We equip proton therapy rooms and need a robotic patient positioning arm with its couch. It stands on the floor in front of the beam, collects the patient, and holds them still at the treatment point.

1. Volume: 25 a year.
2. Load: a patient of up to 305 kg, besides the couch, centred on the middle of the couch's radiolucent part.
3. Accuracy: within 0.5 mm at the treatment point after imaging correction. Under a 135 kg patient the couch's free end may sink by 5 mm at most.
4. Travel: level couch top from 900 mm or lower to 1,700 mm or higher. At all these heights the couch's mounting must reach 2,400 mm from the base's centre. It must also correct tilts of 3° about both level axes at once. Each axis turns at 6°/s.
5. Couch: 530 mm wide, indexed every 140 mm for our positioning aids, with 25 x 10 mm rails to ISO 19054. At least 1,400 mm of its length must be radiolucent. It must come off without tools. The arm's mounting face is to ISO 9409-1-160-11-M12.
6. Floor: our pit measures 1,420 x 1,580 mm and is 133 mm deep, with eight M20 anchor sleeves on an 890 mm circle. It carries 1,800 kg without the patient.
7. Parking: within 2,500 x 1,000 mm, couch removed.
8. Supply: three-phase 400 V, 10 kW at most. The control cabinet stands outside the room; its cables arrive in the pit.
9. Stray neutrons reach the whole arm and must not upset its control.
10. If the mains or any one brake fails, the patient stays where they are.
11. Staff walk round the moving arm. A foot beneath it must stop it.
12. Cost aim: 150,000 euros each, with tooling spread over 50 arms.

---

**What the patient's weight does to each axis**

1. The couch decides the loads. I give it about 1,600 mm of carbon, whose middle lies 1,420 mm from the couch's turning axis. The patient alone puts 305 x 9.81 x 1.42 = 4,250 N m on the wrist; I allow 5,100 N m with the couch, tilts and stops. At the lift axis, 1,200 mm further back, the total is about 12,500 N m. At the floor it is about 28,000 N m.

**Reaching out and folding away**

2. Two upright axes place the couch in plan, one level axis lifts it, and three wrist axes level and turn it.
   - A lifting column loses. Wrist and couch take 631 mm of height, so at 900 mm only 269 mm and the 133 mm pit remain for a column with 800 mm of stroke.
   - A single upright axis loses because the reach could not be varied at a given height.
3. The links are 1,235 mm, 360 mm and 1,200 mm, so the wrist reaches 2,785 mm with a level forearm and axis 2 at its limit, 170° from the folded pose. For parking, the forearm folds back over the low base link.
4. The lift axis is 625 mm above the floor and swings from -17.5° to +50°. The couch top then travels from 625 - 361 + 631 = 895 mm to 2,175 mm, and 625 - 361 - 124 = 140 mm stay free under the wrist. Going lower costs floor clearance: -23.5° leaves only 22 mm.
5. There is no counterweight. Balancing 12,500 N m at a 0.5 m lever needs 2,550 kg, and the floor allows 1,800 kg for everything. The motor and brakes carry the load.

**Six drives within 10 kW**

6. At 1 rpm, high ratios keep the motors small: 2 x 1.5 + 2.3 + 3 x 1 = 8.3 kW. Cycloidal reducers combine ratio, shock capacity and a main bearing.

| Axis | Needs, N m | Motor x gears x reducer x efficiency |
|---|---|---|
| 1, 2 upright | about 1,900 to stop in 0.5 s | 9.6 x 7 x 161 x 0.78 = 8,400, limited to 6,000 |
| 3 lift | 12,500 | 15 x 5 x 231 x 0.78 = 13,500 |
| 4 roll | 5,100 | 4.8 x 4.06 x 442 x 0.71 = 6,100, rated at 5,500 |
| 5 pitch | 5,100 | 4.8 x 3.78 x 441 x 0.69 = 5,500 |
| 6 yaw | about 360 at the largest tilt | 4.8 x 3.5 x 441 x 0.65 = 4,800 |

7. Axis 1 gets a 650 mm slewing ring for the 28,000 N m. Its reducer is tied to the base through a 2 mm flex plate, which passes torque but keeps the two bearings from fighting. Axis 2 sees about 16,000 N m, for which its reducer's own bearing must be rated.
8. The lift has a second brake on the reducer's input: 100 x 231 = 23,100 N m. Roll and pitch have one each: 20 x 441 = 8,800 N m. These hold if a motor brake, belt or gear fails.
9. The lift's end stop sits at 159 mm radius. Peak torque plus load puts (16,000 + 12,500) / 0.159 = 180 kN on it. Hardened pins lead this into the reducer's case, whose main bearing is rated 250 kN static.

**A wrist that clears the floor**

10. The wrist motors sit in the rear of the forearm and drive through three coaxial shafts. A yaw motor under its reducer would need 165 mm, but only about 90 mm lies between that reducer and the pitch barrel. The price is bevel gears and lower efficiency.
11. The pitch reducer stands on one side of the wrist, with a needle bearing opposite. The yaw reducer's crossed rollers bear 12,000 N m static against 5,100 N m.

**A stiff couch without metal beams**

12. Two carbon lattice beams, 110 mm deep at the root, carry the carbon top. An open tray would twist where they enter. I close it with a 25 mm deck, using 36 M10 screws and 8 dowels, and clamp 364 mm of each beam inside.
   - Epoxy bonds the top to the beams, since metal screws would show in the beam's path. If 305 kg sit on the head end, 300 mm past the beams, they put 305 x 9.81 x (0.3 + 0.15) = 1,350 N m about the middle of the glue's last 300 mm. Were only these to bear that, they would see 1,350,000 x 6 / (2 x 28 x 300²) = 1.6 MPa; epoxy bears over 10 MPa. At 8 kg for 20.5 litres the top has a light core, which bears less, so its maker must confirm that the core holds too.
13. A six-axis force sensor under the tool changer weighs the patient, so the controller can correct the sag. Axes 1 to 3 also have encoders on their outputs.

**Making 25 a year**

- Ductile iron, sand-cast: base, link beam, turret, forearm tube, roll housing and wrist head. They are hollow, and patterns suit 50 arms. They need draft, even walls and 4 mm of stock on machined faces.
- Aluminium A356, sand-cast: couch base and coupler housing.
- S355 plate, flame-cut and milled: forearm cheeks, pitch cheek and bearing shield. Plates that seat reducers or bearings start 5 mm thicker so that they can be faced flat.
- Large covers: vacuum-formed ABS, 4 mm. Injection moulds of this size could not be recovered over 50 arms. The shapes need draft and open undersides.
- Shoulder caps, cable cap, collar and hose block: sintered PA12, without tooling.
- Gears: hobbed, case-hardened and ground. Shafts: turned, or cut from drawn tube, and ground.
- Bought: motors, reducers, bearings, brakes, bevel gears, encoders, force sensor, tool changer, floor scanner and carbon parts.

**Cables through turning joints**

- A power and a signal trunk start at sockets in the pit and rise through the hollow axes 1 and 2. About 1 m of each lies free to twist there.
- A hose loop on the turret leads them to the forearm. A thin lead passes through standing tubes inside the wrist's shafts.
- Drives and controller stay in the cabinet. The arm's three junction boards are passive.

**Order of assembly and service**

1. On trestles, join base, slewing ring, link beam and turret with their drives, grease and cables; fit the skirts from below.
2. Level and grout the anchor plate, bolt the arm on, close the floor, and fit the base link's upper cover.
3. Fit the lift's shaft, reducer, stop, second brake, motor and belt, then the bearing shield, with the trunks already clamped to it, and the forearm's cheeks.
4. Build the forearm tube and bolt it to the cheeks' ends; then build the wrist.
5. Fit sensor and changer, and finish the harness; grease the other gears and calibrate.
6. Fit the other covers, bond the carbon top to its beams and couple the couch.

For service, the covers come off in halves. The belt comes out with only the hood removed. Each gear room has a fill and a drain plug.

**Check against the brief**

The second scanner asked for under 11 isn't in the model below yet, nor is any stronger reducer that the proof under 10 may call for. Both must be settled before it is released.

1. Volume: met by the processes chosen, at one arm a fortnight.
2. Load: met by calculation for the drives of the upright axes and yaw. Lift, roll and pitch have only 8% in hand on estimated masses and efficiencies, so theirs isn't shown until both are measured. The tilt ratings of the slewing ring and of axis 2's reducer bearing are still to be confirmed, and so is the strength of the carbon top's core over the glue.
3. Accuracy: to be tested. Roll, pitch and yaw have no output encoders, and one arc minute of play moves the patient by 0.4 mm; if they fail, they need them. By the couch's own bending, the free end is estimated to sink 3.5 mm under 135 kg, and 8 mm at full load. The give of reducers and bearings adds to this; it must be worked out, and any excess over 5 mm corrected by the controller.
4. Travel: met.
   - Height is 895 to 2,175 mm.
   - Reach is at least 2,699 mm from the lowest position up to 1,700 mm.
   - Pitch has 12.5° to spare at the lowest height, against 4.2° for two combined tilts.
   - The motors are geared for 6°/s: at most 1,155 rpm on axes 1 to 3 and 1,793 rpm in the wrist, where their ratings give 1,460 and 1,990 rpm.
5. Couch: width (530 mm), rails (25 x 10 mm), mounting face (eleven M12 and a pin on 160 mm) and removal (by the changer's knob) met. The index pitch of 140 mm is met. The deck's side notches are milled to the carbon top's shape, round and 7 mm deep, because a lug that fills the top's can't seat in 5 mm; whether the positioning aids fit them is to be tested. Radiolucency is met over the carbon top's 1,597 mm. The top is bonded to its beams, as four M5 screws in it would leave spots that treatment plans have to avoid.
6. Floor: pit and anchors met (1,420 x 1,580 x 133 mm, eight M20 on 890 mm). Mass met: the budget is 1,400 kg, and a piece-by-piece sum comes nearer 1,580 kg.
7. Parking: met, within 2,200 x 900 mm.
8. Supply: met. The motors are rated 8.3 kW together, but all axes at rated torque and 6°/s take only 35,200 x 0.105 / 0.65 = 5.7 kW from them. That leaves 4.3 kW for losses and the 24 V supply.
9. Neutrons: to be tested. Encoders, scanner, inclinometer and sensor amplifier still have electronics in the arm. Any that are upset must give way to tolerant types.
10. Holding: met for lift, roll and pitch, provided that each motor's brake holds its motor's rated torque. Yaw and the two upright axes have one brake each. Gravity turns only yaw: at the largest tilt its motor sees about 0.2 N m, and whether it creeps is to be tested; if so, yaw needs a second brake. Nothing catches a broken reducer. For lift, roll and pitch its maker must prove the safety factor that IEC 60601-1 asks of supports that wear: at least 5 where nothing catches them, while the momentary maxima are only about 2.5 times the loads. An axis that falls short needs a stronger reducer, at a cost in width and mass. At the wrist the lift can carry only (13,500 - 12,500) / (9.81 x 1.2) = 85 kg more.
11. Feet: missed where the base shadows the floor, and to be tested elsewhere. The scanner under the link must see the foot, and the base shadows part of the floor. A second scanner must watch that part at every angle of the link; where it can sit is to be worked out. The lift's lower stop keeps 140 mm free under the wrist, more than the 120 mm that ISO 13854 asks for a foot. A stop at -23.5° leaves 22 mm: no room for a foot, and the wrist then hangs below the scanner, which ends 30 mm above the floor, and hides what lies behind it.
12. Cost: not costed; a priced parts list must be set against the 150,000 euros. Formed covers, sand castings, cut plate and shared reducers serve it.

The turret casting may freeze with a small void, so the first ones are to be X-rayed.

design.py (build123d, millimetres) builds the pieces and their assembly, and ends with product, the parts list, where each made piece names the folder of its shop programs. Its other words: bodies: what moves as one, the first standing still; joins: how the copies of a body hold; joints: a tree, each at 0 in the pose drawn; stops: copies that meet at the end of a range; couples: gears, screws, belts and cables; cables: drawn only; order: each copy with the way it comes from, and how far; show: about six seconds of the product at work; stands: false if it is held, hung or bolted down; mounted: what a wall, door or bench holds; carries: the load of its use; yearly: how many are made in a year; spec: the ratings, loads, sizes and flows of such a product; drives: what moves each axis; tools: tool points with their payload; tolerances: datums, sizes and fits that matter, by piece. Part 1 of 6:

FILE: design.py
"""Floor-mounted six-axis patient positioner with its couch and floor set."""
import math
from collections import defaultdict, namedtuple
from contextlib import contextmanager
from functools import cache

from build123d import *


# ---------------------------------------------------------------- axes; heights count from the room's finished floor
LINK = 1235  # axis 1 to axis 2
OFFSET = 360  # axis 2 to axis 3
SHOULDER_Z = 625
FOREARM = 1200  # axis 3 to the wrist centre
FLANGE_Z = 360  # wrist centre to the force sensor's face
COUCH_Z = 271  # sensor's face to the couch top
TURRET_ANGLE, YAW_ANGLE = -22, 12

# ---------------------------------------------------------------- covers; outlines are corners (x, y, radius)
WALL = 4
SEAM = 0.2  # each half of a cover ends this far from the middle
HOOD_SEAM = 1  # the hood's deep halves sit on their posts before they meet
LINK_R1, LINK_R2, LINK_DRAFT = 400, 346, 1.2
LINK_FOOT, LINK_TOP, LINK_OPENING = 80, 420, 564
LINK_WALL = 3.6  # the deep draw thins the sheet
LINK_CREST = [(-460, 135, 0), (-215, 328, 420), (150, 396, 1100), (680, 332, 520), (905, LINK_TOP, 60), (1700, LINK_TOP, 0)]
LINK_SEAM = [(-460, 98, 0), (430, 140, 2500), (1190, 244, 1500), (1700, 244, 0)]
FLANK_Z, FLANK_SLOPE, FLANK_KNEE, FLANK_R2, CREASE_R = 138, 0.75, 470, 530, 22
RIB_T, RIB_Y, RIB_SEAT = 20, (60, 175), 344
RIB_FOOT = [(-130, 325), (110, 325, 20), (160, RIB_SEAT, 20), (210, RIB_SEAT, 20), (260, 325, 20), (400, 325, 20), (440, 311, 20), (940, 311)]
SKIRT_INSET, SKIRT_LAP, SKIRT_FOOT, SKIRT_FLOOR = 6, 6, 46, 120
SKIRT_R1, SKIRT_R2, SKIRT_OPENING = 420, 228, 760
HOOD_FOOT, HOOD_TOP, HOOD_FRONT, HOOD_HALF = 426, 812, -250, 240
HOOD_STRAIGHT, HOOD_TAIL, HOOD_TAIL_R = -150, 204, 140
HOOD_APEX, HOOD_ARCH, HOOD_CROWN = -240, 920, 5000
FLARE = [(335, 407), (256, 512), (176, 606)]  # radius and height, on one arc
VENT_D, VENT_Z, VENT_FIRST, VENT_PITCH, VENT_COUNT = 20, 464, -8, 15, 6
CHEEK_R, CHEEK_GAP, CHEEK_EDGE = 187, 7, 16
TONGUE_R, TONGUE_HALF, FORK_HALF, FORK_TOP, FORK_BOTTOM = 185, 146, 150, -128, -205  # the slot on top stays 25 wide
RIDGE_DRAFT, ARM_END = 1, -850
# x, half width, underside, top, upper and lower corner radius
ARM_ROWS = [(-175, 240, -183, 181, 22, 24), (-350, 226, -175, 172, 34, 46), (-525, 206, -168, 163, 48, 68),
            (-700, 180, -163, 154, 76, 99), (-875, 150, -159, 145, 136, 143)]
BELLY_SEAM = [(ARM_END, -113), (FORK_BOTTOM, -166)]
SCOOP = [(-200, 112, 30), (-715, 62, 40), (-715, -42, 40), (-200, -128, 30)]
SCOOP_FLOOR = [(-200, 234), (-735, 170)]  # x and half width
CAP_R, CAP_RISE, CAP_HOLE, CAP_HOOKS, CAP_BARB = 169, 16, 180, 3, 1
COLLAR_ROWS = [(-890, 140), (-930, 131), (-970, 128), (-1005, 127)]  # x and radius
COLLAR_RIBS, COLLAR_WALL, COLLAR_LIP = 28, 6, 26
SHELL_SCREWS = {"upper": 25, "middle": 80, "lower": 108}  # into the collar's lip, as angles from the top
HOSE_D, HOSE_BORE, HOSE_R, HOSE_LEG, HOSE_LEAN, HOSE_CENTRE = 34.5, 29, 40, 135, 28, (112, 852)  # conduit NW 29
HOSE_SOCKET, HOSE_RIB, HOSE_PITCH = 35, 4, 8
SOCKET_ANGLE, SOCKET_Z = -74, 322  # the round fitting on the link, about axis 2

# ---------------------------------------------------------------- shop standards
PITCH = {3: 0.5, 4: 0.7, 5: 0.8, 6: 1, 8: 1.25, 10: 1.5, 12: 1.75, 16: 2, 20: 2.5}
CLEARANCE = {3: 3.4, 4: 4.5, 5: 5.5, 6: 6.6, 8: 9, 10: 11, 12: 13.5, 16: 17.5, 20: 22}
HEAD = {3: 5.5, 4: 7, 5: 8.5, 6: 10, 8: 13, 10: 16, 12: 18, 16: 24, 20: 30}  # ISO 4762
STOCK = 4  # on cast faces that are machined
FACING = 5  # flame-cut plate that seats a reducer or a bearing is this much thicker than its piece, and is milled flat
LEAD = 0.5  # lead-in chamfers
EDGE_BREAK = 0.3  # on cut edges that a hand meets; they are drawn sharp
SLIP, PILOT_PLAY = 0.04, 0.2  # off the shaft of a slip fit, and off a large pilot
PRESS, JOURNAL_FIT = 0.04, 0.01  # interference: of stubs, large dowels and bushes, and in the large bearings' bores (k5)
SHAFT_FIT, HOUSING_FIT = 0.01, 0.002  # k6 and K6: together they take 9 um of a small C3 bearing's 11 to 28
NEEDLE_FIT = 0.03  # n6 and P7 hold the separable rings of the C3 needle bearing, and take 40 um of its 60 to 90
CUP_FIT, RACE_FIT, NEEDLE_PLAY = 0.02, 0.01, 0.03  # a drawn cup's seat (N6) and raceway (h6) lie under size, its needles as fitted (F8) over
BUSH_FIT = 0.025  # off the journal (f7) of a wrapped bush, whose seat is H7
FLOATING_FIT, END_FLOAT = 0.01, 0.2  # play round and behind the outer ring of a floating bearing (H6)
RUN = 0.1  # between the fixed and the turning part of a bought unit
X, Y, Z, NX, NY, NZ = (1, 0, 0), (0, 1, 0), (0, 0, 1), (-1, 0, 0), (0, -1, 0), (0, 0, -1)
UPWARD = (Align.CENTER, Align.CENTER, Align.MIN)

# ---------------------------------------------------------------- bought units
Bolts = namedtuple("Bolts", "m count circle start", defaults=[0])
Key = namedtuple("Key", "width height length sunk")  # DIN 6885
Motor = namedtuple("Motor", "square length cap pilot bolts shaft reach sockets")
MAIN_MOTOR = Motor(130, 200, 45, 110, Bolts(8, 4, 145, 45), 22, 55, (((0, 65, -125), Y), ((0, -65, -125), NY)))
LIFT_MOTOR = MAIN_MOTOR._replace(length=255, sockets=(((65, -28, -120), X), ((65, 28, -150), X)))
WRIST_MOTOR = Motor(100, 165, 0, 95, Bolts(8, 4, 115, 45), 19, 55, (((0, 25, -165), NZ), ((0, -25, -165), NZ)))
MOTOR_FLANGE, MOTOR_SHOULDER, PLUG_THREAD, PLUG_LENGTH = 12, 4, 17, 34
WRIST_BRAKE_D, WRIST_BRAKE_H, WRIST_BRAKE_HUB, WRIST_BRAKE_BOLTS = 106, 28, (60, 19), Bolts(5, 4, 92, 45)  # on the roll and pitch reducers
LIFT_BRAKE_D, LIFT_BRAKE_H, LIFT_BRAKE_BOLTS = 190, 45, Bolts(8, 3, 170, 60)
# z = 0 is the carrier's foot
MAIN_CARRIER_D, MAIN_PILOT, MAIN_FLANGE_D, MAIN_FLANGE, MAIN_TOP, MAIN_INPUT_D, MAIN_INPUT_TOP, MAIN_BORE = 340, 390, 440, (45, 75), 112, 138, 126, 96
CARRIER_BOLTS, CASE_BOLTS, WHEEL_BOLTS, SLEEVE_BOLTS = Bolts(16, 12, 280, 15), Bolts(12, 16, 416, 11.25), Bolts(6, 6, 118), Bolts(5, 4, 110, 45)
# z = 0 is the seat of the case's flange
Reducer = namedtuple("Reducer", "pilot back flange_d flange face output_d spigot input_d bore case_bolts output_bolts key")
LIFT_KEY, MOTOR_KEY = Key(8, 7, 28, 4), Key(6, 6, 40, 3.5)
LOW_KEYS = {17: Key(5, 3, 18, 1.9), 30: Key(8, 5, 18, 3.1), 45: Key(14, 6, 20, 4)}  # DIN 6885-3, for hollow shafts
CIRCLIPS = {17: (16.2, 22, 1), 30: (28.6, 36, 1.5), 45: (42.5, 52, 1.75)}  # DIN 471: groove, outside, thickness
LIFT_REDUCER = Reducer(296, 45, 344, 70, 85, 250, 90, 50, 25, Bolts(12, 16, 320, 11.25), Bolts(16, 12, 200, 15), LIFT_KEY)
WRIST_REDUCER = Reducer(202, 20, 238, 58, 84, 170, 110, 60, 45, Bolts(8, 24, 220, 7.5), Bolts(12, 12, 144, 15), LOW_KEYS[45])  # roll and pitch
YAW_REDUCER = WRIST_REDUCER._replace(flange=28, face=44, output_d=180, spigot=80)  # its output runs on the largest crossed rollers that the case's bolts leave room for
CASE_WALL, SPIGOT_H, KEY_ROOM = 10, 4, 9  # round a reducer's output; its bore is wider than the shaft, so that keys pass
RING_D, RING_RACE, RING_BORE, RING_H, RING_STEP, RING_SPIGOT = 650, 562, 480, 48, 16, 10
RING_OUTER_BOLTS, RING_INNER_BOLTS, RING_DOWELS = Bolts(16, 24, 610, 7.5), Bolts(16, 24, 510, 7.5), Bolts(10, 2, 610, 90)
RING_SLOT = (13, 16)  # length and depth of the base's slot for the second dowel
BEARINGS = {"6003": (17, 35, 10), "6005": (25, 47, 12), "61906": (30, 47, 9), "61909": (45, 68, 12), "NA4912": (60, 85, 26), "61918": (90, 125, 18)}
NEEDLES = {"HK3012": (30, 37, 12)}
SHAFT_BUSH, GUIDE_BEARING, STUB_BUSH = (17.02, 19 + PRESS, 12), (8.1, 9 + PRESS, 8), (8.1, 16 + PRESS, 8)  # plain bearings: bore as fitted, outside as sold, length
GEAR_SPACER, YAW_SPACER, ROLL_SPACER, END_WASHER = (17.1, 22, 7), (17.1, 22, 2), (45.1, 52, 2), (6.4, 25, 2)
GREASE_PLUG = 8  # M8, as long as it is wide; a nipple takes its place for the service
O_CORD, O_GROOVE = 3, (2.3, 4)  # squeezed by 23%
O_LEAD, O_LEAD_ANGLE = 2.5, 20  # an O-ring's lead-in, ISO 3601-2
SEAL, STUB_SEAL = (90, 110, 12), (8, 16, 7)  # DIN 3760
LIFT_SEAL = (30, 42, 5)  # narrow series; it keeps axis 3's grease from the second brake
WASHER, SLOT_WASHER, SET_SCREW = (5.3, 15, 1.2), (8.4, 16, 1.6), 5
POWER_D, SIGNAL_D, PAIR = 16, 12, 8  # the trunks as far as the turret, and half their spacing
ARM_POWER_D, ARM_SIGNAL_D, ARM_PAIR = 12, 10, 7
MOTOR_LEAD, BUS_LEAD, THIN_LEAD, EARTH_D = 8, 6, 5, 4
CLAMP, CLAMP_Z, CLAMP_SCREW_Y, FLAT_CLAMP_H = (16, 56, 35), 24, 22, 16
CLIP_W, CLIP_T, CLIP_Y, CLIP_R = 14, 2, 18, 12  # a P-clip's cable lies this far beside its screw, and this high
EARTH_X, LUG_T, LUG_LENGTH = 66, 1, 20  # beside each power distributor, and the forearm's board
ENCODER_D, ENCODER_RING_D, ENCODER_H, ENCODER_BOLTS = 150, 112, 14, Bolts(4, 3, 139, 60)
BOARD, BOARD_LIFT, BOARD_HOLES = (104, 76, 1.6), 8, (92, 64)
BOARD_PORTS = {"in": (-18, 26), "out": (24, 26), "brake": (-40, 2), "motor 3": (0, 2), "motor 2": (18, 2), "motor 1": (36, 2),
               "bus 1": (-32, -28), "bus 2": (-16, -28), "scanner": (2, -28), "pendant": (24, -28)}
TERMINAL, TERMINAL_HOLES, TERMINAL_PORTS = (104, 56, 32), (92, 44), (-36, -12, 12, 36)
SCANNER_X, SCANNER_D, SCANNER_H, SCANNER_PLUG, SCANNER_BOLTS = 615, 104, 94, 22, Bolts(5, 3, 90)
SENSOR_D, SENSOR_H, SENSOR_WAIST, SENSOR_BORE, SENSOR_FLANGES, SENSOR_BOLTS = 200, 58, 150, 90, (18, 24), Bolts(10, 12, 178, 15)
TOOL_CIRCLE, TOOL_PILOT, TOOL_PIN = Bolts(12, 12, 160, -90), 100, 12  # ISO 9409-1-160-11-M12: the pin takes the first of the twelve places
CHANGER_D, CHANGER_H, CHANGER_PINS = 200, (70, 60), Bolts(14, 2, 176, 15)
CONNECTOR, CONNECTOR_Z, INCLINOMETER, EAR = (40, 24, 28), 108, (50, 36, 26), (8, 3)  # boxes; their ears' holes lie this far out, and are this thick

# ---------------------------------------------------------------- floor set and base
FRAME_SIZE, EDGING, LEDGE, PANEL_T, PANEL_HOLE = (1420, 1580), 50, (80, 6), 8, 784
PANEL_SLOT, PANEL_SLOT_AT = (90, 24), (320, 660)
PANEL_POST, RIM_POST_R, RIM_POST_ANGLES = 400, 421, (18, 54, 86)
HOOP_R, HOOP_TOP, HOOP_T, TRIM_R, TRIM_T, TRIM_BOLTS = 400, 42, 2, 450, 3, Bolts(5, 10, 860)
BASE_Z, PLATE_SIZE, PLATE_T, PLATE_SKIM, DUCT_D, DUCT_W = -64, 900, 40, 1, 330, 120  # in a pit
GROUT = 30  # the plate is levelled on the building's anchor sleeves, and grouted
PIT = GROUT + PLATE_T - PLATE_SKIM - BASE_Z  # from the pit's floor, which is the product's z = 0, to the room's
ANCHOR_BOLTS, FOOT_BOLTS, FOOT_T = Bolts(20, 8, 890, 22.5), Bolts(16, 12, 716, 15), 28
BASE_FLOOR, BASE_OPENING, BASE_RIM, BASE_BOSS, BASE_PAD, RING_Z = 16, 172, (293, 317), (226, 254), 276, 60
FLEX_D, FLEX_BORE, FLEX_T, FLEX_BOLTS, CARRIER_RING_T = 508, 230, 2, Bolts(10, 12, 480), 10
INLET, INLET_SCREWS, INLET_Y, POWER_THREAD, SOCKET_THREAD = (170, 70, 3), (150, 20), 34, 32, 22
BASE_EARTH, BASE_CLAMP_X = (-412, -80, BASE_Z), -297
STOP, STOP_POCKET, STOP_SCREWS, STOP_PAD, STOP_R = (44, 32, 40), 8, 10, (40, 28, 5), (350, 254)

# ---------------------------------------------------------------- axes 1 and 2 share their drive
SEAT_Z = (-10, 185)  # the carriers' feet
SEAT_DEPTH, HUB_R, DECK, JUNCTION_Y = 4, 228, (150, 174), 150
GREASE_PORTS = [(115, 130), (-62, -104)]
TRUNK_ENDS = {-1: (TERMINAL_PORTS[0], -JUNCTION_Y), 1: (BOARD_PORTS["in"][0], JUNCTION_Y + BOARD_PORTS["in"][1])}  # of the power and the signal trunk
SLEEVE_D, SLEEVE_BORE, SLEEVE_FLANGE, SLEEVE_TOP = 90, 78, (124, 8), 196
Gear = namedtuple("Gear", "teeth width bore hub_d hub key set_screw", defaults=[False])
MODULE, BACKLASH = 2, 0.1
CENTRE_WHEEL, WHEEL_Z, WHEEL_DISH = Gear(140, 20, MAIN_BORE, 0, 0, None), 123, (236, 8)
MAIN_PINION, PINION_Z = Gear(20, 24, 22, 34, 12, MOTOR_KEY, True), 121
MAIN_CENTRES = MODULE * (CENTRE_WHEEL.teeth + MAIN_PINION.teeth) / 2

# ---------------------------------------------------------------- link beam
BEAM_FOOT, BEAM_TOP, BEAM_PARTING, BEAM_WALL = 124, 305, 200, 10
BEAM_ROWS = [(129, 300, 205), (BEAM_PARTING, 306, 266), (BEAM_TOP + STOCK, 260, 263)]  # z, radius at axis 1 and at axis 2
BEAM_SIDE = [(-320, 110), (817, 110), (1050, 161), (1520, 161), (1520, 320), (490, 320), (110, 232, 200), (-100, 206, 200), (-320, 206)]
BEAM_POTS, BEAM_WINDOW, BEAM_DUCT, BEAM_OUTLET = (275, 236), (690, 300, 200), (130, 212, 64), (975, 130, 90)
LOOP_X, POT_CLIP_X, BOX_CLIP = -212, -105, (595, 110)  # the trunks twist between these clips and the next
SKIRT_SCREWS = [(470, 230), (800, 190), (LINK, 182)]
HANGER_ANGLES, HANGER_R, HANGER_SEAT, HANGER_W, HANGER_T = (116, 168), 290, 204, 30, 3  # on each side, round the skirt's nose
HANGER_SLOPE, HANGER_KNEE, HANGER_SCREW_Z, HANGER_END = 55, 120, 78, 10
BRACKET_ANGLES, BRACKET_R, BRACKET_W, BRACKET_T = (50, 130, 230, 310), (250, 296, 316), 40, 4
POST_D, POST_STUD, SHORT_POST = 16, 12, 56

# ---------------------------------------------------------------- turret, about axis 2
SHOULDER = (-OFFSET, SHOULDER_Z)
DRUM_R, DRUM_ROOM, WEB_Y, TURRET_Y = 176, 148, (0, 65), (-115, 135)
TURRET_TOP, HUB_FLAT = 796, 222  # datum faces
COLUMN = [(-95, 340), (-95, 570, 12), (-168, 570, 12), (-168, 799, 12), (-345, 799), (-380, 452), (-238, 429, 12), (-178, 340)]
COLUMN_ROOM = [(-40, 366), (-40, 820), (-330, 820), (-360, 625), (-360, 478), (-208, 456, 12), (-114, 366)]
WEB_T, WEB_POCKET = 48, [(-40, 372), (-40, 600), (-178, 600), (-200, 528, 100), (-212, 478), (-192, 444, 12), (-118, 372, 12)]
SHIELD_T, SHIELD_TAIL = 20, [(-360, 548), (-360, 446), (-232, 432, 10), (-146, 432, 15), (-146, 548, 15)]
SHIELD_BOLT_R, SHIELD_BOLT_ANGLES, SHIELD_DOWEL_ANGLES = 162, (130, 158, 186, 214, 242, 270), (144, 256)
HOOD_POSTS = [(-212, 478), (-165, 535)]
LIFT_MOTOR_AT, LIFT_PLATE_Y, LIFT_PLATE_T = (-93, 650), -38, 10
LIFT_PLATE_SCREWS = [(-188, 748), (-170, 558), (-112, 548)]  # a straight key reaches each past the shield
LIFT_PLATE = [(-206, 528, 10), (-86, 528, 10), (-28, 584, 10), (-28, 718, 10), (-170, 766, 10), (-206, 766, 10)]
BELT_PITCH, BELT_W, BELT_T, BELT_Y, PULLEY_TEETH = 8, 20, 3, -50, (18, 90)  # HTD 8M
PULLEY_W, PULLEY_Y = BELT_W + 4, BELT_Y + 2
LIFT_RANGE, OVERRUN = (-17.5, 50), 0.5  # at the lower end the couch stands at 895, and 140 stay free under the wrist
SEGMENT_R, SEGMENT_ARC, SEGMENT_T, SEGMENT_GRIP, SEGMENT_DOWELS = (138, 180), 90, 50, 30, Bolts(20, 16, 310)
SEGMENT_PIN_HOLE = 20.2  # room for the scatter of the pins in the reducer's case
BUFFER, BUFFER_POCKET = (20, 8), (22, 6.8)  # squeezed by 15% when steel meets steel
HORN_R, HORN_ARC, HORN_RELIEF = 178, 14, (126, 30, 12)  # the relief's inner end, width and corner radius
TRUNNION_FLANGE, TRUNNION_BORE, TRUNNION_BOLTS = (132, 10), 70, Bolts(8, 6, 114, 30)
TONGUE_T, TONGUE_WRAP, TONGUE_SCREWS, TONGUE_SPACER = 2, 172, (112.5, 247.5), 8
HOSE_ARM, HOSE_ARM_T = [(-212, 724, 6), (-10, 724, 20), (30, 700, 10), (100, 700, 6), (100, 730, 6), (-20, 764, 20), (-222, 764, 6)], 5
HOSE_ARM_SCREWS, HOSE_BLOCK_SCREWS = [(-208, 752), (-184, 734)], [(30, 732), (78, 716)]
TRUNK_SLOPE, SHIELD_CLAMPS, SHIELD_DOWEL = 13, (82, 160), 12  # the trunks' way along the shield's inner face, from axis 3 outward
BELT_GUARD, GUARD_T = [(-45, 32, 20), (190, 32, 20), (230, 14, 20), (305, 14, 10)], 2

# ---------------------------------------------------------------- forearm, about axis 3
CHEEK_Y, CHEEK_T, CHEEK_HALF, CHEEK_END_R, TUBE_BACK = 150, 30, 120, 135, -520
CHEEK_WINDOWS = [(-335, -40, 230, 64), (-215, 52, 80, 64)]
CHEEK_BOLT_Z, CHEEK_DOWEL_Z, ARM_POSTS, ARM_JUNCTION = (-100, -35, 35, 100), (-68, 68), Bolts(8, 3, 244), (-340, 72)
FORK_GUARD_X, FORK_GUARD_HALF, FORK_GUARD_TOP, FORK_GUARD_SCREWS = (-204, -147), 178, 172, (-188, -160)
TUBE_R, TUBE_WALL, TUBE_NOSE, NOSE_FACE_D, TUBE_FLANGE_T = (111, 134), 11, 25, 180, 30
GROMMET, GROMMET_AT = (10, 12), (-700, 126.5, 48)  # for the roll brake's lead: x, radius and angle
TUBE_FLANGE = [(180, 122, 10), (100, 153, 30)]
MOTOR_PLATE_D, MOTOR_PLATE_T, MOTOR_PLATE_BOLTS = 296, 14, Bolts(8, 3, 270, 60)
BULKHEAD_X, BULKHEAD_D, BULKHEAD_T, BULKHEAD_BOLTS = -630, 226, 16, Bolts(6, 4, 208, 45)
BULKHEAD_LEDGE, BULKHEAD_LUG = 12, (16, 26)  # the ledge is as thin as the wall that feeds it, with a lug behind each screw
COLLAR_BOLTS = Bolts(5, 4, 204, 45)
MOTOR_PLATE_X = TUBE_BACK - SEAT_DEPTH
# Each wheel is larger than the one behind it, so that the pinions pass when the motors go on.
WHEELS = {"yaw": Gear(63, 12, 17, 34, 8, LOW_KEYS[17]), "pitch": Gear(68, 12, 30, 48, 10, LOW_KEYS[30]), "roll": Gear(73, 12, 45, 62, 10, LOW_KEYS[45])}
WHEEL_X = {"yaw": -546, "pitch": -574, "roll": -602}  # the teeth's front faces
PINION_SEAT = MOTOR_PLATE_X + MOTOR_PLATE_T - MOTOR_SHOULDER  # every pinion's hub reaches back to its motor shaft's shoulder
PINIONS = {axis: Gear(18, 14, WRIST_MOTOR.shaft, 30, PINION_SEAT - x - 13, MOTOR_KEY, axis == "yaw") for axis, x in WHEEL_X.items()}
MOTOR_ANGLE = {"yaw": 0, "pitch": 120, "roll": 240}
WRIST_CENTRES = {axis: MODULE * (PINIONS[axis].teeth + wheel.teeth) / 2 for axis, wheel in WHEELS.items()}
Shaft = namedtuple("Shaft", "d bore front back keys clips")  # the keys' middles and the circlips' front faces, from front to back
YAW_SHAFT = Shaft(17, 9, -1183, -514, (-1173, WHEEL_X["yaw"] + 10), (-1163, WHEEL_X["yaw"] - 1))
PITCH_SHAFT = Shaft(30, 18, -1161, -548, (-1150, WHEEL_X["pitch"] + 11), (WHEEL_X["pitch"] - 1.5, WHEEL_X["pitch"] + 22))
ROLL_SHAFT = Shaft(45, 32, -1030, -577, (-1016, -970, -916, WHEEL_X["roll"] + 1), (BULKHEAD_X + 2.25, WHEEL_X["roll"] + 12))

# ---------------------------------------------------------------- wrist, about its centre; profiles are (radius, place along the axis)
ROLL_FACE, PITCH_FACE, YAW_FACE, GEAR_FACE, TRANSFER = 188, 84, 236, -90, 150
BARREL = [(80, GEAR_FACE), (85, -82), (85, 10, 30), (123, 58, 12), (123, PITCH_FACE)]
BARREL_NECK = [(62, 0), (70, 115, 40), (98, 150), (122, 168, 6), (122, ROLL_FACE)]
BOWL = [(52, 140), (82, 192, 30), (123, 220, 6), (123, YAW_FACE)]
HEAD_BLOCK, HEAD_PAD = [(56, 129, 8), (74, 160, 8), (72, 226, 8)], [(74, 118, 10), (74, 193, 10)]
HEAD_WALL = 54  # the dry face of the wall that shuts the head's gear room
WEB_X = (70, 90)  # carries the middle shaft's bearing
Bevel = namedtuple("Bevel", "teeth face bore hub_d front back")  # mitre gears, from the cones' apex
BEVEL_MODULE, SMALL_BEVEL, LARGE_BEVEL = 2.5, Bevel(20, 11, 17, 34, 17, 37), Bevel(36, 15, 30, 50, 38, 60)
CARTRIDGE, CARTRIDGE_D, CARTRIDGE_FLANGE, CARTRIDGE_BOLTS = (44, 130), 60, (96, 10), Bolts(5, 4, 80, 45)
TRANSFER_GEAR, TRANSFER_Y = Gear(75, 12, 17, 34, 10, LOW_KEYS[17], True), CARTRIDGE[1] + GEAR_SPACER[2]
OVAL_R, OVAL_T, OVAL_RIM, OVAL_STEP, OVAL_CAP = 90, 43, 8, 198, 37
OVAL_BOLTS, OVAL_DOWELS = [(61, 132), (57, 180)], [(64, 156)]
OVAL_SCREW_R, OVAL_SCREW_ANGLES, OVAL_SCREW_Z, OVAL_NOTCH, OVAL_ROOF = 85, (18, 66), 40, 9, 5  # the cap's screws, round each end and along each side
OVAL_CAP_EDGE, DROP_CAP_EDGE, WRIST_CAP_GRIP = 12, 14, 17
GASKET_T, GASKET_SET, GASKET_W = 1, 0.85, 11  # as cut and as squeezed; the cap's rim is as wide
DROP_R, DROP_LENGTH, DROP_T, DROP_CAP = (102, 70), 162, 25, 33
DROP_BOLTS, DROP_DOWELS, DROP_CAP_SCREWS = [(34, 146), (24, 204)], [(50, 175)], [(90, 0), (62, 110)]
PITCH_RANGE = (-95, 30)
GUIDE_D, GUIDE_WALL, GUIDE_START, GUIDE_FLANGE = 8, 0.5, 16, (60, 2)  # standing tubes keep the sensor's lead off the fast shafts
STUB_BORE, STUB_COLLAR, DRIP_NOSE, DRIP_CUP, DRAIN_D = 14, 58, (20, 4), (40, 5), 5  # keep the pitch brake dry
SHROUD_D = 248
NECK_D, NECK_BORE = 230, 206

# ---------------------------------------------------------------- coupler and couch, from the sensor's face; y runs to the head end
COUPLER, COUPLER_H, COUPLER_FLOOR, COUPLER_WALL, DRAFT = [(166, -218, 14), (166, -110, 30), (96, 122, 90)], 126, 15, 6, 1.5
LID, LID_Z, LID_SCREWS, LID_WINDOW = (262, 92, 2), 72, (244, 72), (216, 64)
HANDLE_X, HANDLE_SPAN, RELEASE_AT, LAMP_AT, LAMP_D = 144, 80, (0, 78), (-140, 98), 18
AMPLIFIER, AMPLIFIER_Y, INCLINOMETER_AT, COUPLER_EARTH = (160, 50, 60), -165, (-128, -158), (118, -120)
ADAPTER, ADAPTER_Y, ADAPTER_BOLTS = (340, 560, 32), -70, [(30, -325), (90, -325), (150, -325), (60, -120), (60, 120), (150, 185)]
COUCH_W, COUCH_Y, COUCH_END, COUCH_CORNER, TOP_T = 530, (-380, 620), 2220, 24, 25  # the deck is as thick as the carbon top
TRAY_WALL, TRAY_FLOOR, TRAY_LUG, TRAY_RIB, TRAY_RIBS = 11, 8, 32, 8, (-325, -120, 120, 240)
TRAY_BEAD = (28, 24)  # width and height; it joins each row of bosses to its risers
KEEL_W, KEEL_FLOOR, POCKET_W = 68, 15, 46  # the beams' pockets reach below the tray's floor; widths at the rim
DECK_X, DECK_ROWS, DECK_DOWELS, DECK_THREAD, DECK_SKIN = (160, 249), range(-360, 601, 120), (-180, -60, 180, 540), 15, 8
DECK_NOTCH, INDEX_PITCH, INDEX_R = (32, 10), 140, 7  # one in the middle of the foot end, and a row of round ones along each side of deck and carbon top
LATTICE_X, LATTICE_W, LATTICE_Y, LATTICE_DEPTH, LATTICE_CHORD, LATTICE_BOLTS = 205, 28, (256, 1850), (110, 80), 15, (300, 420, 540)
HEAD_END_R = 180
RAIL, RAIL_Z, RAIL_GAP, RAIL_SCREWS, COUNTERSINK = (10, 25, 800), 215, 12, (-300, 60, 420), 2.24  # ISO 10642


# ================================================================ sketches and features that many pieces share
def outline(corners, plane=Plane.XY, inset=0):
    """A face through corners (x, y) or (x, y, radius)."""
    with BuildSketch() as sketch:
        Polygon(*[c[:2] for c in corners], align=None)
        for x, y, radius in (c for c in corners if len(c) > 2 and c[2]):
            fillet(sketch.vertices().sort_by_distance((x, y, 0))[0], radius)
        if inset:
            offset(amount=-inset, kind=Kind.INTERSECTION)
    face = sketch.face()
    return plane * (face if face.normal_at().Z > 0 else -face)


def pear(r1, r2, length, plane=Plane.XY):
    """Two circles, the second at length along x, and their common tangents."""
    sin = (r1 - r2) / length
    cos = math.sqrt(1 - sin * sin)
    with BuildSketch() as sketch:
        with BuildLine():
            near = ThreePointArc((r1 * sin, r1 * cos), (-r1, 0), (r1 * sin, -r1 * cos))
            far = ThreePointArc((length + r2 * sin, -r2 * cos), (length + r2, 0), (length + r2 * sin, r2 * cos))
            Line(near @ 1, far @ 0)
            Line(far @ 1, near @ 0)
        make_face()
    return plane * sketch.face()


def level(z, up=1):
    """A plane at height z that looks up or down; its x is the piece's."""
    return Plane((0, 0, z), (1, 0, 0), (0, 0, up))


def side(y, out=-1):
    """A plane at y that looks along -y or +y; its x is the piece's."""
    return Plane((0, y, 0), (1, 0, 0), (0, out, 0))


def across(x, out=1):
    """A plane at x that looks along +x or -x; its x is the piece's y."""
    return Plane((x, 0, 0), (0, 1, 0), (out, 0, 0))


def polar(radius, angle, centre=(0, 0)):
    return centre[0] + radius * math.cos(math.radians(angle)), centre[1] + radius * math.sin(math.radians(angle))


def creases(shape, least=12):
    """The edges at which two faces meet under an angle."""
    faces = {}
    for face in shape.faces():
        for edge in face.edges():
            faces.setdefault(edge, []).append(face)
    return ShapeList(e for e, f in faces.items() if len(f) == 2 and f[0].normal_at(e @ 0.5).get_angle(f[1].normal_at(e @ 0.5)) > least)


def circle_of(bolts, centre=(0, 0), turn=0):
    return [polar(bolts.circle / 2, bolts.start + turn + 360 * k / bolts.count, centre) for k in range(bolts.count)]


def grid(size, centre=(0, 0)):
    return [(centre[0] + i * size[0] / 2, centre[1] + j * size[1] / 2) for i, j in ((1, 1), (-1, -1), (-1, 1), (1, -1))]


def both(points):
    """The points, and their mirror images in the first coordinate."""
    return [*points, *[(-p[0], *p[1:]) for p in points[::-1]]]


def on_x(x, points=((0, 0),)):
    return [(x, y, z) for y, z in points]


def on_y(y, points=((0, 0),)):
    return [(x, y, z) for x, z in points]


def on_z(z, points=((0, 0),)):
    return [(x, y, z) for x, y in points]


def facing(point, out, x_dir=None):
    return (Plane(point, x_dir, out) if x_dir else Plane(point, z_dir=out)).location


def disc(d, z0, z1, mode=Mode.ADD):
    with Locations((0, 0, z0)):
        Cylinder(d / 2, z1 - z0, align=UPWARD, mode=mode)


def ring(d, bore, z0, z1, mode=Mode.ADD):
    spun([(bore / 2, z0), (d / 2, z0), (d / 2, z1), (bore / 2, z1)], mode=mode)


def slab(x, y, z, mode=Mode.ADD):
    """A box between pairs of coordinates."""
    with Locations((sum(x) / 2, sum(y) / 2, sum(z) / 2)):
        Box(*(abs(b - a) for a, b in (x, y, z)), mode=mode)


def spun(profile, axis=Z, at=(0, 0, 0), mode=Mode.ADD):
    """Revolves corners (radius, place along the axis)."""
    radial = Vector(X if axis[2] else NZ)
    revolve(outline(profile, Plane(at, radial, radial.cross(Vector(axis)))), Axis(at, axis), mode=mode)


def solid_profile(profile):
    """Closes a profile on its axis."""
    return [(0, profile[0][1]), *profile, (0, profile[-1][1])]


def lying(profile, axis, pull, at=(0, 0, 0)):
    """A round body whose axis lies in the mould's parting; its ends get stock and draft."""
    (r0, z0), (r1, z1) = profile[0][:2], profile[-1][:2]
    slope, far, plane = 0.018, max(150, r0 + 20), Plane(at, pull, Vector(pull).cross(Vector(axis)))
    low, high = z0 - STOCK / 2 - slope * r0, z1 + STOCK / 2 + slope * r1
    with BuildPart() as body:
        spun(solid_profile([(r0, low - 1), *profile[1:-1], (r1, high + 1)]), axis, at)
        eaves = [(far, low + slope * far), (far, high - slope * far)]
        extrude(outline([(0, low), *eaves, (0, high), *both(eaves)[2:]], plane), far, both=True, mode=Mode.INTERSECT)
    add(body.part)


def drafted(corners, plane, height, draft=DRAFT, inset=0, mode=Mode.ADD):
    """A prism that narrows away from its plane."""
    lean = abs(height) * math.tan(math.radians(draft))
    loft([outline(corners, plane, inset), outline(corners, plane.offset(height), inset + lean)], ruled=True, mode=mode)


def bosses(points, out, d, height):
    """Cast bosses whose machined tops lie at the points."""
    with Locations([facing(p, out) * Pos(0, 0, -height) for p in points]):
        Cone(d / 2 + (height + STOCK) * math.tan(math.radians(DRAFT)), d / 2, height + STOCK, align=UPWARD)


def rectangle(x, y, radius=0):
    return [(x[0], y[0], radius), (x[1], y[0], radius), (x[1], y[1], radius), (x[0], y[1], radius)]


# A turned piece starts at z = start; its steps outside and inside are (diameter, z at which that diameter ends).
# Its nose is the length of an O-ring's lead-in at the far end.
Turned = namedtuple("Turned", "start outside inside lead nose", defaults=[(), LEAD, 0])


def lead_rise(length, angle=O_LEAD_ANGLE):
    return round(length * math.tan(math.radians(angle)), 3)


def stairs(start, steps, lead, sign, nose=0):
    """Corners (radius, z) along the steps, with a chamfer on each edge that stands out; sign is -1 in a bore."""
    corners, z = [], start
    for k, (d, end) in enumerate(steps):
        r = d / 2
        rises = k == 0 or sign * (d - steps[k - 1][0]) > 2 * lead
        falls = k == len(steps) - 1 or sign * (d - steps[k + 1][0]) > 2 * lead
        corners += [(r - sign * lead, z), (r, z + lead)] if rises else [(r, z)]
        corners += [(r, end - lead), (r - sign * lead, end)] if falls else [(r, end)]
        z = end
    return [*corners[:-2], (r, z - nose), (r - lead_rise(nose), z)] if nose else corners


def turn(piece):
    bore = stairs(piece.start, piece.inside, piece.lead, -1) if piece.inside else [(0, piece.start), (0, piece.outside[-1][1])]
    spun(stairs(piece.start, piece.outside, piece.lead, 1, piece.nose) + bore[::-1])


# Machined features. Each starts at its points, on a face that looks along "out".
Holes = namedtuple("Holes", "at out d depth kind blind")  # kind: drill, ream or tap
Seat = namedtuple("Seat", "at out d depth rough lead core lead_angle", defaults=[0, 0, 0, 0, 45])  # a round face or bore; rough: the hole before; core: what is left standing
Flat = namedtuple("Flat", "at out corner sunk", defaults=[0, 0])  # a face between two opposite corners; sunk: below the face round it


def drilled(at, out, d, depth):
    return Holes(at, out, d, depth, "drill", False)


def clear(at, out, m, depth):
    return drilled(at, out, CLEARANCE[m], depth)


def tapped(at, out, m, depth, blind=True):
    return Holes(at, out, m, depth, "tap", blind)


def reamed(at, out, d, depth, blind=True):
    return Holes(at, out, d, depth, "ream", blind)


def tooling(at, out, depth):
    """Holes by which a heavy piece is bolted to the machine's table."""
    return clear(at, out, 8, depth)


def sunk(at, out, m):
    return Seat(at, out, HEAD[m] + 2, m + 1)


def grease_port(name, at, out, wall):
    """A tapped hole for a plug; through a thick wall, a passage leads on from it."""
    if wall <= 24:
        return {name: tapped(at, out, GREASE_PLUG, wall, False)}
    return {name: tapped(at, out, GREASE_PLUG, 12), f"{name} passage": Holes(at, out, 6, wall, "drill", True)}


def housing(name):
    """Diameter and depth of a bearing's seat."""
    _, d, width = {**BEARINGS, **NEEDLES}[name]
    return d - (CUP_FIT if name in NEEDLES else HOUSING_FIT), width


def retainers(name, on, face, out, depth):
    """For two washers that lap over a bearing's outer ring."""
    return tapped(on(face, circle_of(Bolts(5, 2, BEARINGS[name][1] + 10, 90))), out, 5, depth, False)


def pilot(holes):
    """Diameter and depth of the drill that goes first."""
    if holes.kind == "tap":
        return round(holes.d - PITCH[holes.d] + 0.01, 1), holes.depth + 2 * PITCH[holes.d]
    return (round(holes.d) - 0.15, holes.depth + 1) if holes.kind == "ream" else (holes.d, holes.depth)


def cutter(feature):
    """What one hole or seat takes away, as a profile."""
    r, depth, over = feature.d / 2, feature.depth, 2 * STOCK
    if isinstance(feature, Seat):
        rim = r + lead_rise(feature.lead, feature.lead_angle)
        mouth = [(r, -feature.lead), (rim, 0), (rim, over)] if feature.lead else [(r, over)]
        return [(feature.core / 2, over), (feature.core / 2, -depth), (r, -depth), *mouth]
    if not feature.blind:
        return [(0, 1), (0, -depth - 1), (r, -depth - 1), (r, 1)]
    d, deep = pilot(feature)
    wall = [(d / 2, -deep), (d / 2, -depth), (r, -depth)] if feature.kind == "tap" else [(r, -deep)]
    return [(0, 1), (0, -deep - 0.3 * d), *wall, (r, 1)]


def machine(features):
    for feature in features.values():
        if isinstance(feature, Flat):
            plane = Plane(feature.at[0], Y if feature.out[0] else X, feature.out)
            far = plane.to_local_coords(Vector(feature.at[1]))
            extrude(outline(rectangle((0, far.X), (0, far.Y), feature.corner), plane), feature.sunk + 2 * STOCK, feature.out, mode=Mode.SUBTRACT)
        else:
            tool = Solid.revolve(outline(cutter(feature), Plane.XZ), 360, Axis.Z)
            add([facing(p, feature.out) * tool for p in feature.at], mode=Mode.SUBTRACT)


def involute(teeth, module):
    """Radius and half angle of a tooth at its root, at the start of its flank, at the pitch circle and at its tip."""
    pitch_r, pressure = module * teeth / 2, math.radians(20)
    base, root = pitch_r * math.cos(pressure), pitch_r - 1.25 * module

    def half(r):
        angle = math.acos(min(base / r, 1))
        return math.degrees((math.pi * module / 2 - BACKLASH) / (2 * pitch_r) + math.tan(pressure) - pressure - math.tan(angle) + angle)

    return [(r, half(r)) for r in (root, max(base, pitch_r - module), pitch_r, pitch_r + module)]


def toothed_ring(teeth):
    """The face of a spur gear's rim; one tooth stands on +x."""
    flank, pitch, edges = involute(teeth, MODULE), 360 / teeth, []
    for k in range(teeth):
        rising, falling = ([(*polar(r, k * pitch + s * a), 0) for r, a in flank] for s in (-1, 1))
        straights = (rising[:2], (rising[3], falling[3]), falling[:2], (falling[0], (*polar(flank[0][0], (k + 1) * pitch - flank[0][1]), 0)))
        edges += [*[Edge.make_line(*ends) for ends in straights], *[Edge.make_three_point_arc(*points[1:]) for points in (rising, falling)]]
    return Face(Wire.combine(edges)[0], [Wire.make_circle(flank[0][0] - 2)])


def key_for(d):
    return LOW_KEYS.get(d, LIFT_KEY)


def keyway_top(bore, key):
    return bore / 2 + key.height - key.sunk + 0.3


def cut_keyway(bore, key, z0, z1):
    slab((0, keyway_top(bore, key)), (-key.width / 2, key.width / 2), (z0, z1), Mode.SUBTRACT)


def key_plane(d, key, z):
    """The floor of a keyseat on the +x side of a shaft."""
    return Plane((d / 2 - key.sunk, 0, z), Z, X)


def keys(d, key, places, mode=Mode.SUBTRACT):
    with BuildSketch() as slot:
        SlotOverall(key.length, key.width)
    extrude([key_plane(d, key, z) * slot.face() for z in places], key.height, X, mode=mode)


def clip_groove(d, z):
    """Diameter and ends of the groove for a circlip whose front face lies at z."""
    groove, _, thickness = CIRCLIPS[d]
    return groove, z - 0.05, z + thickness + 0.05


def holes_on(place, points):
    return [tuple((place * Pos(*p)).position) for p in points], tuple(place.z_axis.direction)


def ears(box):
    """The two holes by which a bought box is screwed down."""
    return both([(box[0] / 2 + EAR[0], 0)])


# ================================================================ the skin: outer bodies, or with wall the room inside
def link_plan(z, inset, draft=LINK_DRAFT):
    inset += (z - FLANK_Z) * math.tan(math.radians(draft))
    return pear(LINK_R1 - inset, LINK_R2 - inset, LINK, level(z))


def flank_plan(z, wall):
    """The sloping flanks run straight from the nose, and spread from the knee toward the turret."""
    inset = (z - FLANK_Z) * FLANK_SLOPE + wall * math.hypot(1, FLANK_SLOPE)
    run = LINK - FLANK_KNEE
    spread = math.degrees(math.asin(FLANK_R2 / math.hypot(run, LINK_R1)) - math.atan2(LINK_R1, run))
    front, rear, blend = LINK_R1 - inset, FLANK_R2 - inset, 1200
    centre = (FLANK_KNEE - blend * math.tan(math.radians(spread / 2)), LINK_R1 + blend)
    knee = [polar(blend + inset, spread * k / 2 - 90, centre) for k in range(3)]
    x, y = polar(rear, 90 + spread, (LINK, 0))
    with BuildSketch() as sketch:
        with BuildLine():
            ThreePointArc((0, front), (-front, 0), (0, -front))
            ThreePointArc((x, -y), (LINK + rear, 0), (x, y))
            for s in (1, -1):
                Line((0, s * front), (centre[0], s * front))
                bend = ThreePointArc(*[(u, s * v) for u, v in knee])
                Line(bend @ 1, (x, s * y))
        make_face()
    return level(z) * sketch.face()


@cache
def link_skin(wall=0):
    ends = (LINK_FOOT - 20, LINK_TOP + 10)
    with BuildPart() as skin:
        loft([link_plan(z, wall) for z in ends], ruled=True)
        loft([flank_plan(z, wall) for z in (ends[0] - 5, ends[1] + 5)], ruled=True, mode=Mode.INTERSECT)
        crest = outline([*LINK_CREST, (LINK_CREST[-1][0], 0), (LINK_CREST[0][0], 0)], Plane.XZ, wall)
        extrude(crest, 2 * LINK_R1, both=True, mode=Mode.INTERSECT)
        fillet(creases(skin.part).filter_by(lambda e: e.center().Z > LINK_FOOT), CREASE_R - wall)
    return skin.part


def under_seam(lift=0):
    seam = [(x, z + lift, r) for x, z, r in LINK_SEAM]
    return outline([*seam, (seam[-1][0], 0), (seam[0][0], 0)], Plane.XZ)


def skirt_radius(z):
    """Round axis 1."""
    return LINK_R1 - SKIRT_INSET + 0.5 + (z - FLANK_Z) * math.tan(math.radians(LINK_DRAFT))


@cache
def skirt_skin(wall=0):
    inset, top, floor = SKIRT_INSET + wall, 280, SKIRT_FLOOR + wall
    lean = math.tan(math.radians(LINK_DRAFT))
    with BuildPart() as belly:
        spreads = [(z, z - SKIRT_FLOOR - wall * math.sqrt(2)) for z in (floor, top + 5)]
        loft([pear(SKIRT_R1 + s, SKIRT_R2 + s, LINK, level(z)) for z, s in spreads], ruled=True)
        fillet(belly.edges().group_by(Axis.Z)[0], 50 - wall)
        walls = [(z, inset - (z - FLANK_Z) * lean) for z in (floor - 5, top)]
        loft([pear(LINK_R1 - s, LINK_R2 - 5 - s, LINK, level(z)) for z, s in walls], ruled=True, mode=Mode.INTERSECT)
        fillet(creases(belly.part).filter_by_position(Axis.Z, 0, top - 1), 10 - wall)
    with BuildPart() as skin:
        foot = SKIRT_FOOT + wall
        with Locations((0, 0, foot)):
            Cone(*[skirt_radius(z) - wall for z in (foot, top)], top - foot, align=UPWARD)
        fillet(skin.edges().sort_by(Axis.Z)[0], 11 - wall)
        add(belly.part)
        fillet(creases(skin.part).filter_by_position(Axis.Z, 0, top - 1), 6 + wall)
    return skin.part


@cache
def hood_skin(wall=0):
    """An arched body on a round flare; it reaches a little past the hood's foot and front."""
    half, tail, centre, front = HOOD_HALF - wall, HOOD_TAIL_R - wall, HOOD_TAIL - HOOD_TAIL_R, HOOD_FRONT - 40
    run = centre - HOOD_STRAIGHT
    sweep_r = (run ** 2 + half ** 2 - tail ** 2) / (2 * (half - tail))
    x, y = polar(tail, math.degrees(math.atan2(sweep_r - half, run)), (centre, 0))
    with BuildPart() as skin:
        with BuildSketch(level(FLARE[0][1])):
            with BuildLine():
                Polyline((HOOD_STRAIGHT, half), (front, half), (front, -half), (HOOD_STRAIGHT, -half))
                RadiusArc((HOOD_STRAIGHT, half), (x, y), sweep_r)
                RadiusArc((x, -y), (HOOD_STRAIGHT, -half), sweep_r)
                ThreePointArc((x, y), (centre + tail, 0), (x, -y))
            make_face()
        extrude(amount=HOOD_TOP)
        hub = (HOOD_APEX, 0, HOOD_TOP - HOOD_ARCH)
        with BuildSketch(Plane(hub, (0, 1, 0), (-1, 0, 0))):
            with BuildLine():
                crown = CenterArc(polar(HOOD_CROWN, -90 - RIDGE_DRAFT, (0, HOOD_ARCH)), HOOD_CROWN - wall, 84, 10)
                Polyline(crown @ 1, ((crown @ 1).X, 0), ((crown @ 0).X, 0), crown @ 0)
            make_face()
        revolve(axis=Axis(hub, (0, 1, 0)), mode=Mode.INTERSECT)
        with BuildSketch(Plane.XZ.rotated((0, 0, 180))):
            with BuildLine():
                arc = ThreePointArc(*FLARE, mode=Mode.PRIVATE)
                flare = ThreePointArc(*[arc @ t + (arc.arc_center - arc @ t).normalized() * wall for t in (0, 0.5, 1)])
                Polyline(flare @ 1, (0, (flare @ 1).Y), (0, (flare @ 0).Y), flare @ 0)
            make_face()
        revolve()
        split(bisect_by=level(FLARE[0][1] + 1))
        edges = creases(skin.part).filter_by(lambda e: e.center().X > front + 1 and e.center().Z > HOOD_FOOT)
        fillet(edges.filter_by(lambda e: e.center().Z > SHOULDER_Z), CHEEK_EDGE - wall)
        edges = creases(skin.part).filter_by(lambda e: e.center().X > front + 1 and e.center().Z > HOOD_FOOT)
        fillet(edges, 40 + wall)
        split(bisect_by=side(0, 1))
        mirror(about=Plane.XZ)
    return skin.part


def arm_section(row, wall, slope=0):
    x, half, low, high, upper, lower = row
    half, low, high = half - wall * math.hypot(1, slope), low + wall, high - wall
    ridge = half * math.tan(math.radians(RIDGE_DRAFT))
    right = [(half, low, lower - wall), (half, high, upper - wall)]
    return outline([(0, low - ridge), *right, (0, high + ridge), *[(-y, z, r) for y, z, r in right[::-1]]], across(x))


@cache
def arm_taper(wall=0):
    slopes = [0, *[(a[1] - b[1]) / (a[0] - b[0]) for a, b in zip(ARM_ROWS, ARM_ROWS[1:])]]
    with BuildPart() as taper:
        loft([arm_section(row, wall, slope) for row, slope in zip(ARM_ROWS, slopes)])
    return taper.part


def scoop_plane():
    (x0, y0), (x1, y1) = SCOOP_FLOOR
    slope = (y0 - y1) / (x0 - x1)
    return Plane((0, slope * x0 - y0, 0), (1, -slope, 0), (-slope, -1, 0))


@cache
def arm_skin(wall=0):
    root = (0, HOOD_HALF, -CHEEK_R, CHEEK_R, CHEEK_EDGE, CHEEK_EDGE)
    with BuildPart() as scoop:
        flare = 1.6  # the scoop's rim widens by this much a millimetre of height
        loft([outline(SCOOP, scoop_plane().offset(h), 12 - flare * h - wall * math.hypot(1, flare)) for h in (-wall, 24)], ruled=True)
        fillet(scoop.faces().sort_by(Axis((0, 0, 0), scoop_plane().z_dir))[0].edges(), 12 + wall)
    with BuildPart() as skin:
        revolve(arm_section(root, wall).split(Plane.XY), Axis.Y, 180)
        loft([arm_section(row, wall) for row in (root, ARM_ROWS[0])], ruled=True)
        add(arm_taper(wall))
        add([scoop.part, scoop.part.mirror(Plane.XZ)], mode=Mode.SUBTRACT)
        fillet(creases(skin.part).filter_by_position(Axis.X, ARM_ROWS[-1][0] + 1, 0), 10 - wall)
    return skin.part


def belly_plane():
    """The seam between the forearm's shells and its belly, seen from below."""
    (x0, z0), (x1, z1) = BELLY_SEAM
    return Plane((x0, 0, z0), (x1 - x0, 0, z1 - z0), (z1 - z0, 0, x0 - x1))


def on_skin(skin, start, way):
    """Where a line from inside leaves a skin, and the skin's normal there."""
    point, normal = max(skin.find_intersection_points(Axis(start, way)), key=lambda hit: hit[0].dot(Vector(way)))
    return [tuple(point)], tuple(normal)

# ================================================================ covers
@cache
def link_crest():
    """x and z of the hump's highest line."""
    crest = outline([*LINK_CREST, (LINK_CREST[-1][0], 0), (LINK_CREST[0][0], 0)])
    arc = crest.edges().filter_by(GeomType.CIRCLE).sort_by(SortBy.RADIUS)[-1]
    return arc.arc_center.X, arc.arc_center.Y + arc.radius


def link_posts():
    return [(link_crest()[0], s * RIB_Y[1]) for s in (1, -1)]


def link_shell_cuts(hand):
    cuts = {"post": clear(on_z(link_crest()[1], [(link_crest()[0], hand * RIB_Y[1])]), Z, 5, LINK_WALL),
            "brackets": clear(on_z(LINK_TOP, [polar(BRACKET_R[1], hand * a, (LINK, 0)) for a in BRACKET_ANGLES[:2]]), Z, 5, LINK_WALL)}
    return cuts if hand > 0 else {**cuts, "socket": socket_hole()}


@cache
def socket_hole():
    return drilled(*on_skin(link_skin(), (LINK, 0, SOCKET_Z), (*polar(1, SOCKET_ANGLE), 0)), SOCKET_THREAD + 0.5, LINK_WALL)


def link_shell(hand):
    """The halves slide off sideways under the turret's hood."""
    with BuildPart() as shell:
        add(link_skin())
        add(link_skin(LINK_WALL), mode=Mode.SUBTRACT)
        extrude(under_seam(), 2 * LINK_R1, both=True, mode=Mode.SUBTRACT)
        with Locations((LINK, 0, LINK_TOP)):
            Cylinder(LINK_OPENING / 2, 4 * WALL, mode=Mode.SUBTRACT)
        split(bisect_by=side(hand * SEAM, hand))
        machine(link_shell_cuts(hand))
    return shell.part


@cache
def make_link_shell_right():
    return link_shell(1)


@cache
def make_link_shell_left():
    return link_shell(-1)


def rib_cuts():
    x, top = link_crest()
    return {"screw": clear([(x, top - LINK_WALL, RIB_T / 2)], Y, 5, top - LINK_WALL - RIB_SEAT)}


def rib_blank():
    with BuildSketch() as blank:
        add(outline([*LINK_CREST, (LINK_CREST[-1][0], 0), (LINK_CREST[0][0], 0)], inset=LINK_WALL))
        add(outline([*RIB_FOOT, (RIB_FOOT[-1][0], LINK_TOP), (RIB_FOOT[0][0], LINK_TOP)]), mode=Mode.INTERSECT)
        corners = blank.vertices().group_by(Axis.X)
        fillet(corners[0] + corners[-1], 2)
    return blank.face()


@cache
def make_shell_rib():
    """Bonded under the link's shell; it takes a foot's weight to the beam and the post; y is the height."""
    with BuildPart() as rib:
        extrude(rib_blank(), RIB_T, Z)
        machine(rib_cuts())
    return rib.part


HANGER_SCREW = facing((skirt_radius(HANGER_SCREW_Z), 0, HANGER_SCREW_Z), X, Y) * Rot(LINK_DRAFT, 0, 0)  # on the skirt's outside; y runs up the wall
HANGER_BACK = WALL + 0.3 + HANGER_T  # the flat leg bears on the round wall with its edges
HANGER_FOOT = [(HANGER_R, 7), (HANGER_R, -7)]
HANGER_PLACES = [Rot(0, 0, hand * a) for hand in (1, -1) for a in HANGER_ANGLES]


def skirt_cuts(hand):
    return {"screws": clear(on_z(SKIRT_FLOOR, [(x, hand * y) for x, y in SKIRT_SCREWS]), NZ, 5, WALL),
            **{f"hanger {k + 1}": clear(*holes_on(Rot(0, 0, hand * a) * HANGER_SCREW, [(0, 0)]), 5, WALL) for k, a in enumerate(HANGER_ANGLES)}}


def hanger_corners():
    """Radius and height along its underside, from the foot outward."""
    knee, end = ((HANGER_SCREW * Pos(0, rise, -HANGER_BACK)).position for rise in (HANGER_KNEE - HANGER_SCREW_Z, -HANGER_END))
    hip = knee.X - (HANGER_SEAT - knee.Z) / math.tan(math.radians(HANGER_SLOPE))
    return [(HANGER_R - HANGER_END, HANGER_SEAT), (hip, HANGER_SEAT), (knee.X, knee.Z), (end.X, end.Z)]


@cache
def make_skirt_hanger():
    """Reaches from the beam's rim, over the base's stop block, down to the skirt."""
    with BuildPart() as hanger:
        with BuildSketch(Plane.XZ):
            with BuildLine():
                FilletPolyline(*hanger_corners(), radius=HANGER_T)
                offset(amount=HANGER_T, side=Side.LEFT)
            make_face()
        extrude(amount=HANGER_W / 2, both=True)
        machine({"foot": clear(on_z(HANGER_SEAT, HANGER_FOOT), NZ, 5, HANGER_T), "nut": drilled(*holes_on(HANGER_SCREW, [(0, 0)]), CLINCH_HOLE, HANGER_BACK)})
    return hanger.part


@cache
def make_skirt_right():
    with BuildPart() as skirt:
        add(skirt_skin())
        add(skirt_skin(WALL), mode=Mode.SUBTRACT)
        extrude(Pos(0, SEAM, 0) * under_seam(SKIRT_LAP), 2 * LINK_R1, Y, mode=Mode.INTERSECT)
        for x, z, d in ((0, SKIRT_FOOT, SKIRT_OPENING), (SCANNER_X, SKIRT_FLOOR, SCANNER_D + 6)):
            with Locations((x, 0, z)):
                Cylinder(d / 2, 3 * WALL, mode=Mode.SUBTRACT)
        machine(skirt_cuts(1))
    return skirt.part


def other_hand(piece):
    with BuildPart() as other:
        add(piece)
        mirror(about=Plane.XZ, mode=Mode.REPLACE)
    return other.part


@cache
def make_skirt_left():
    return other_hand(make_skirt_right())
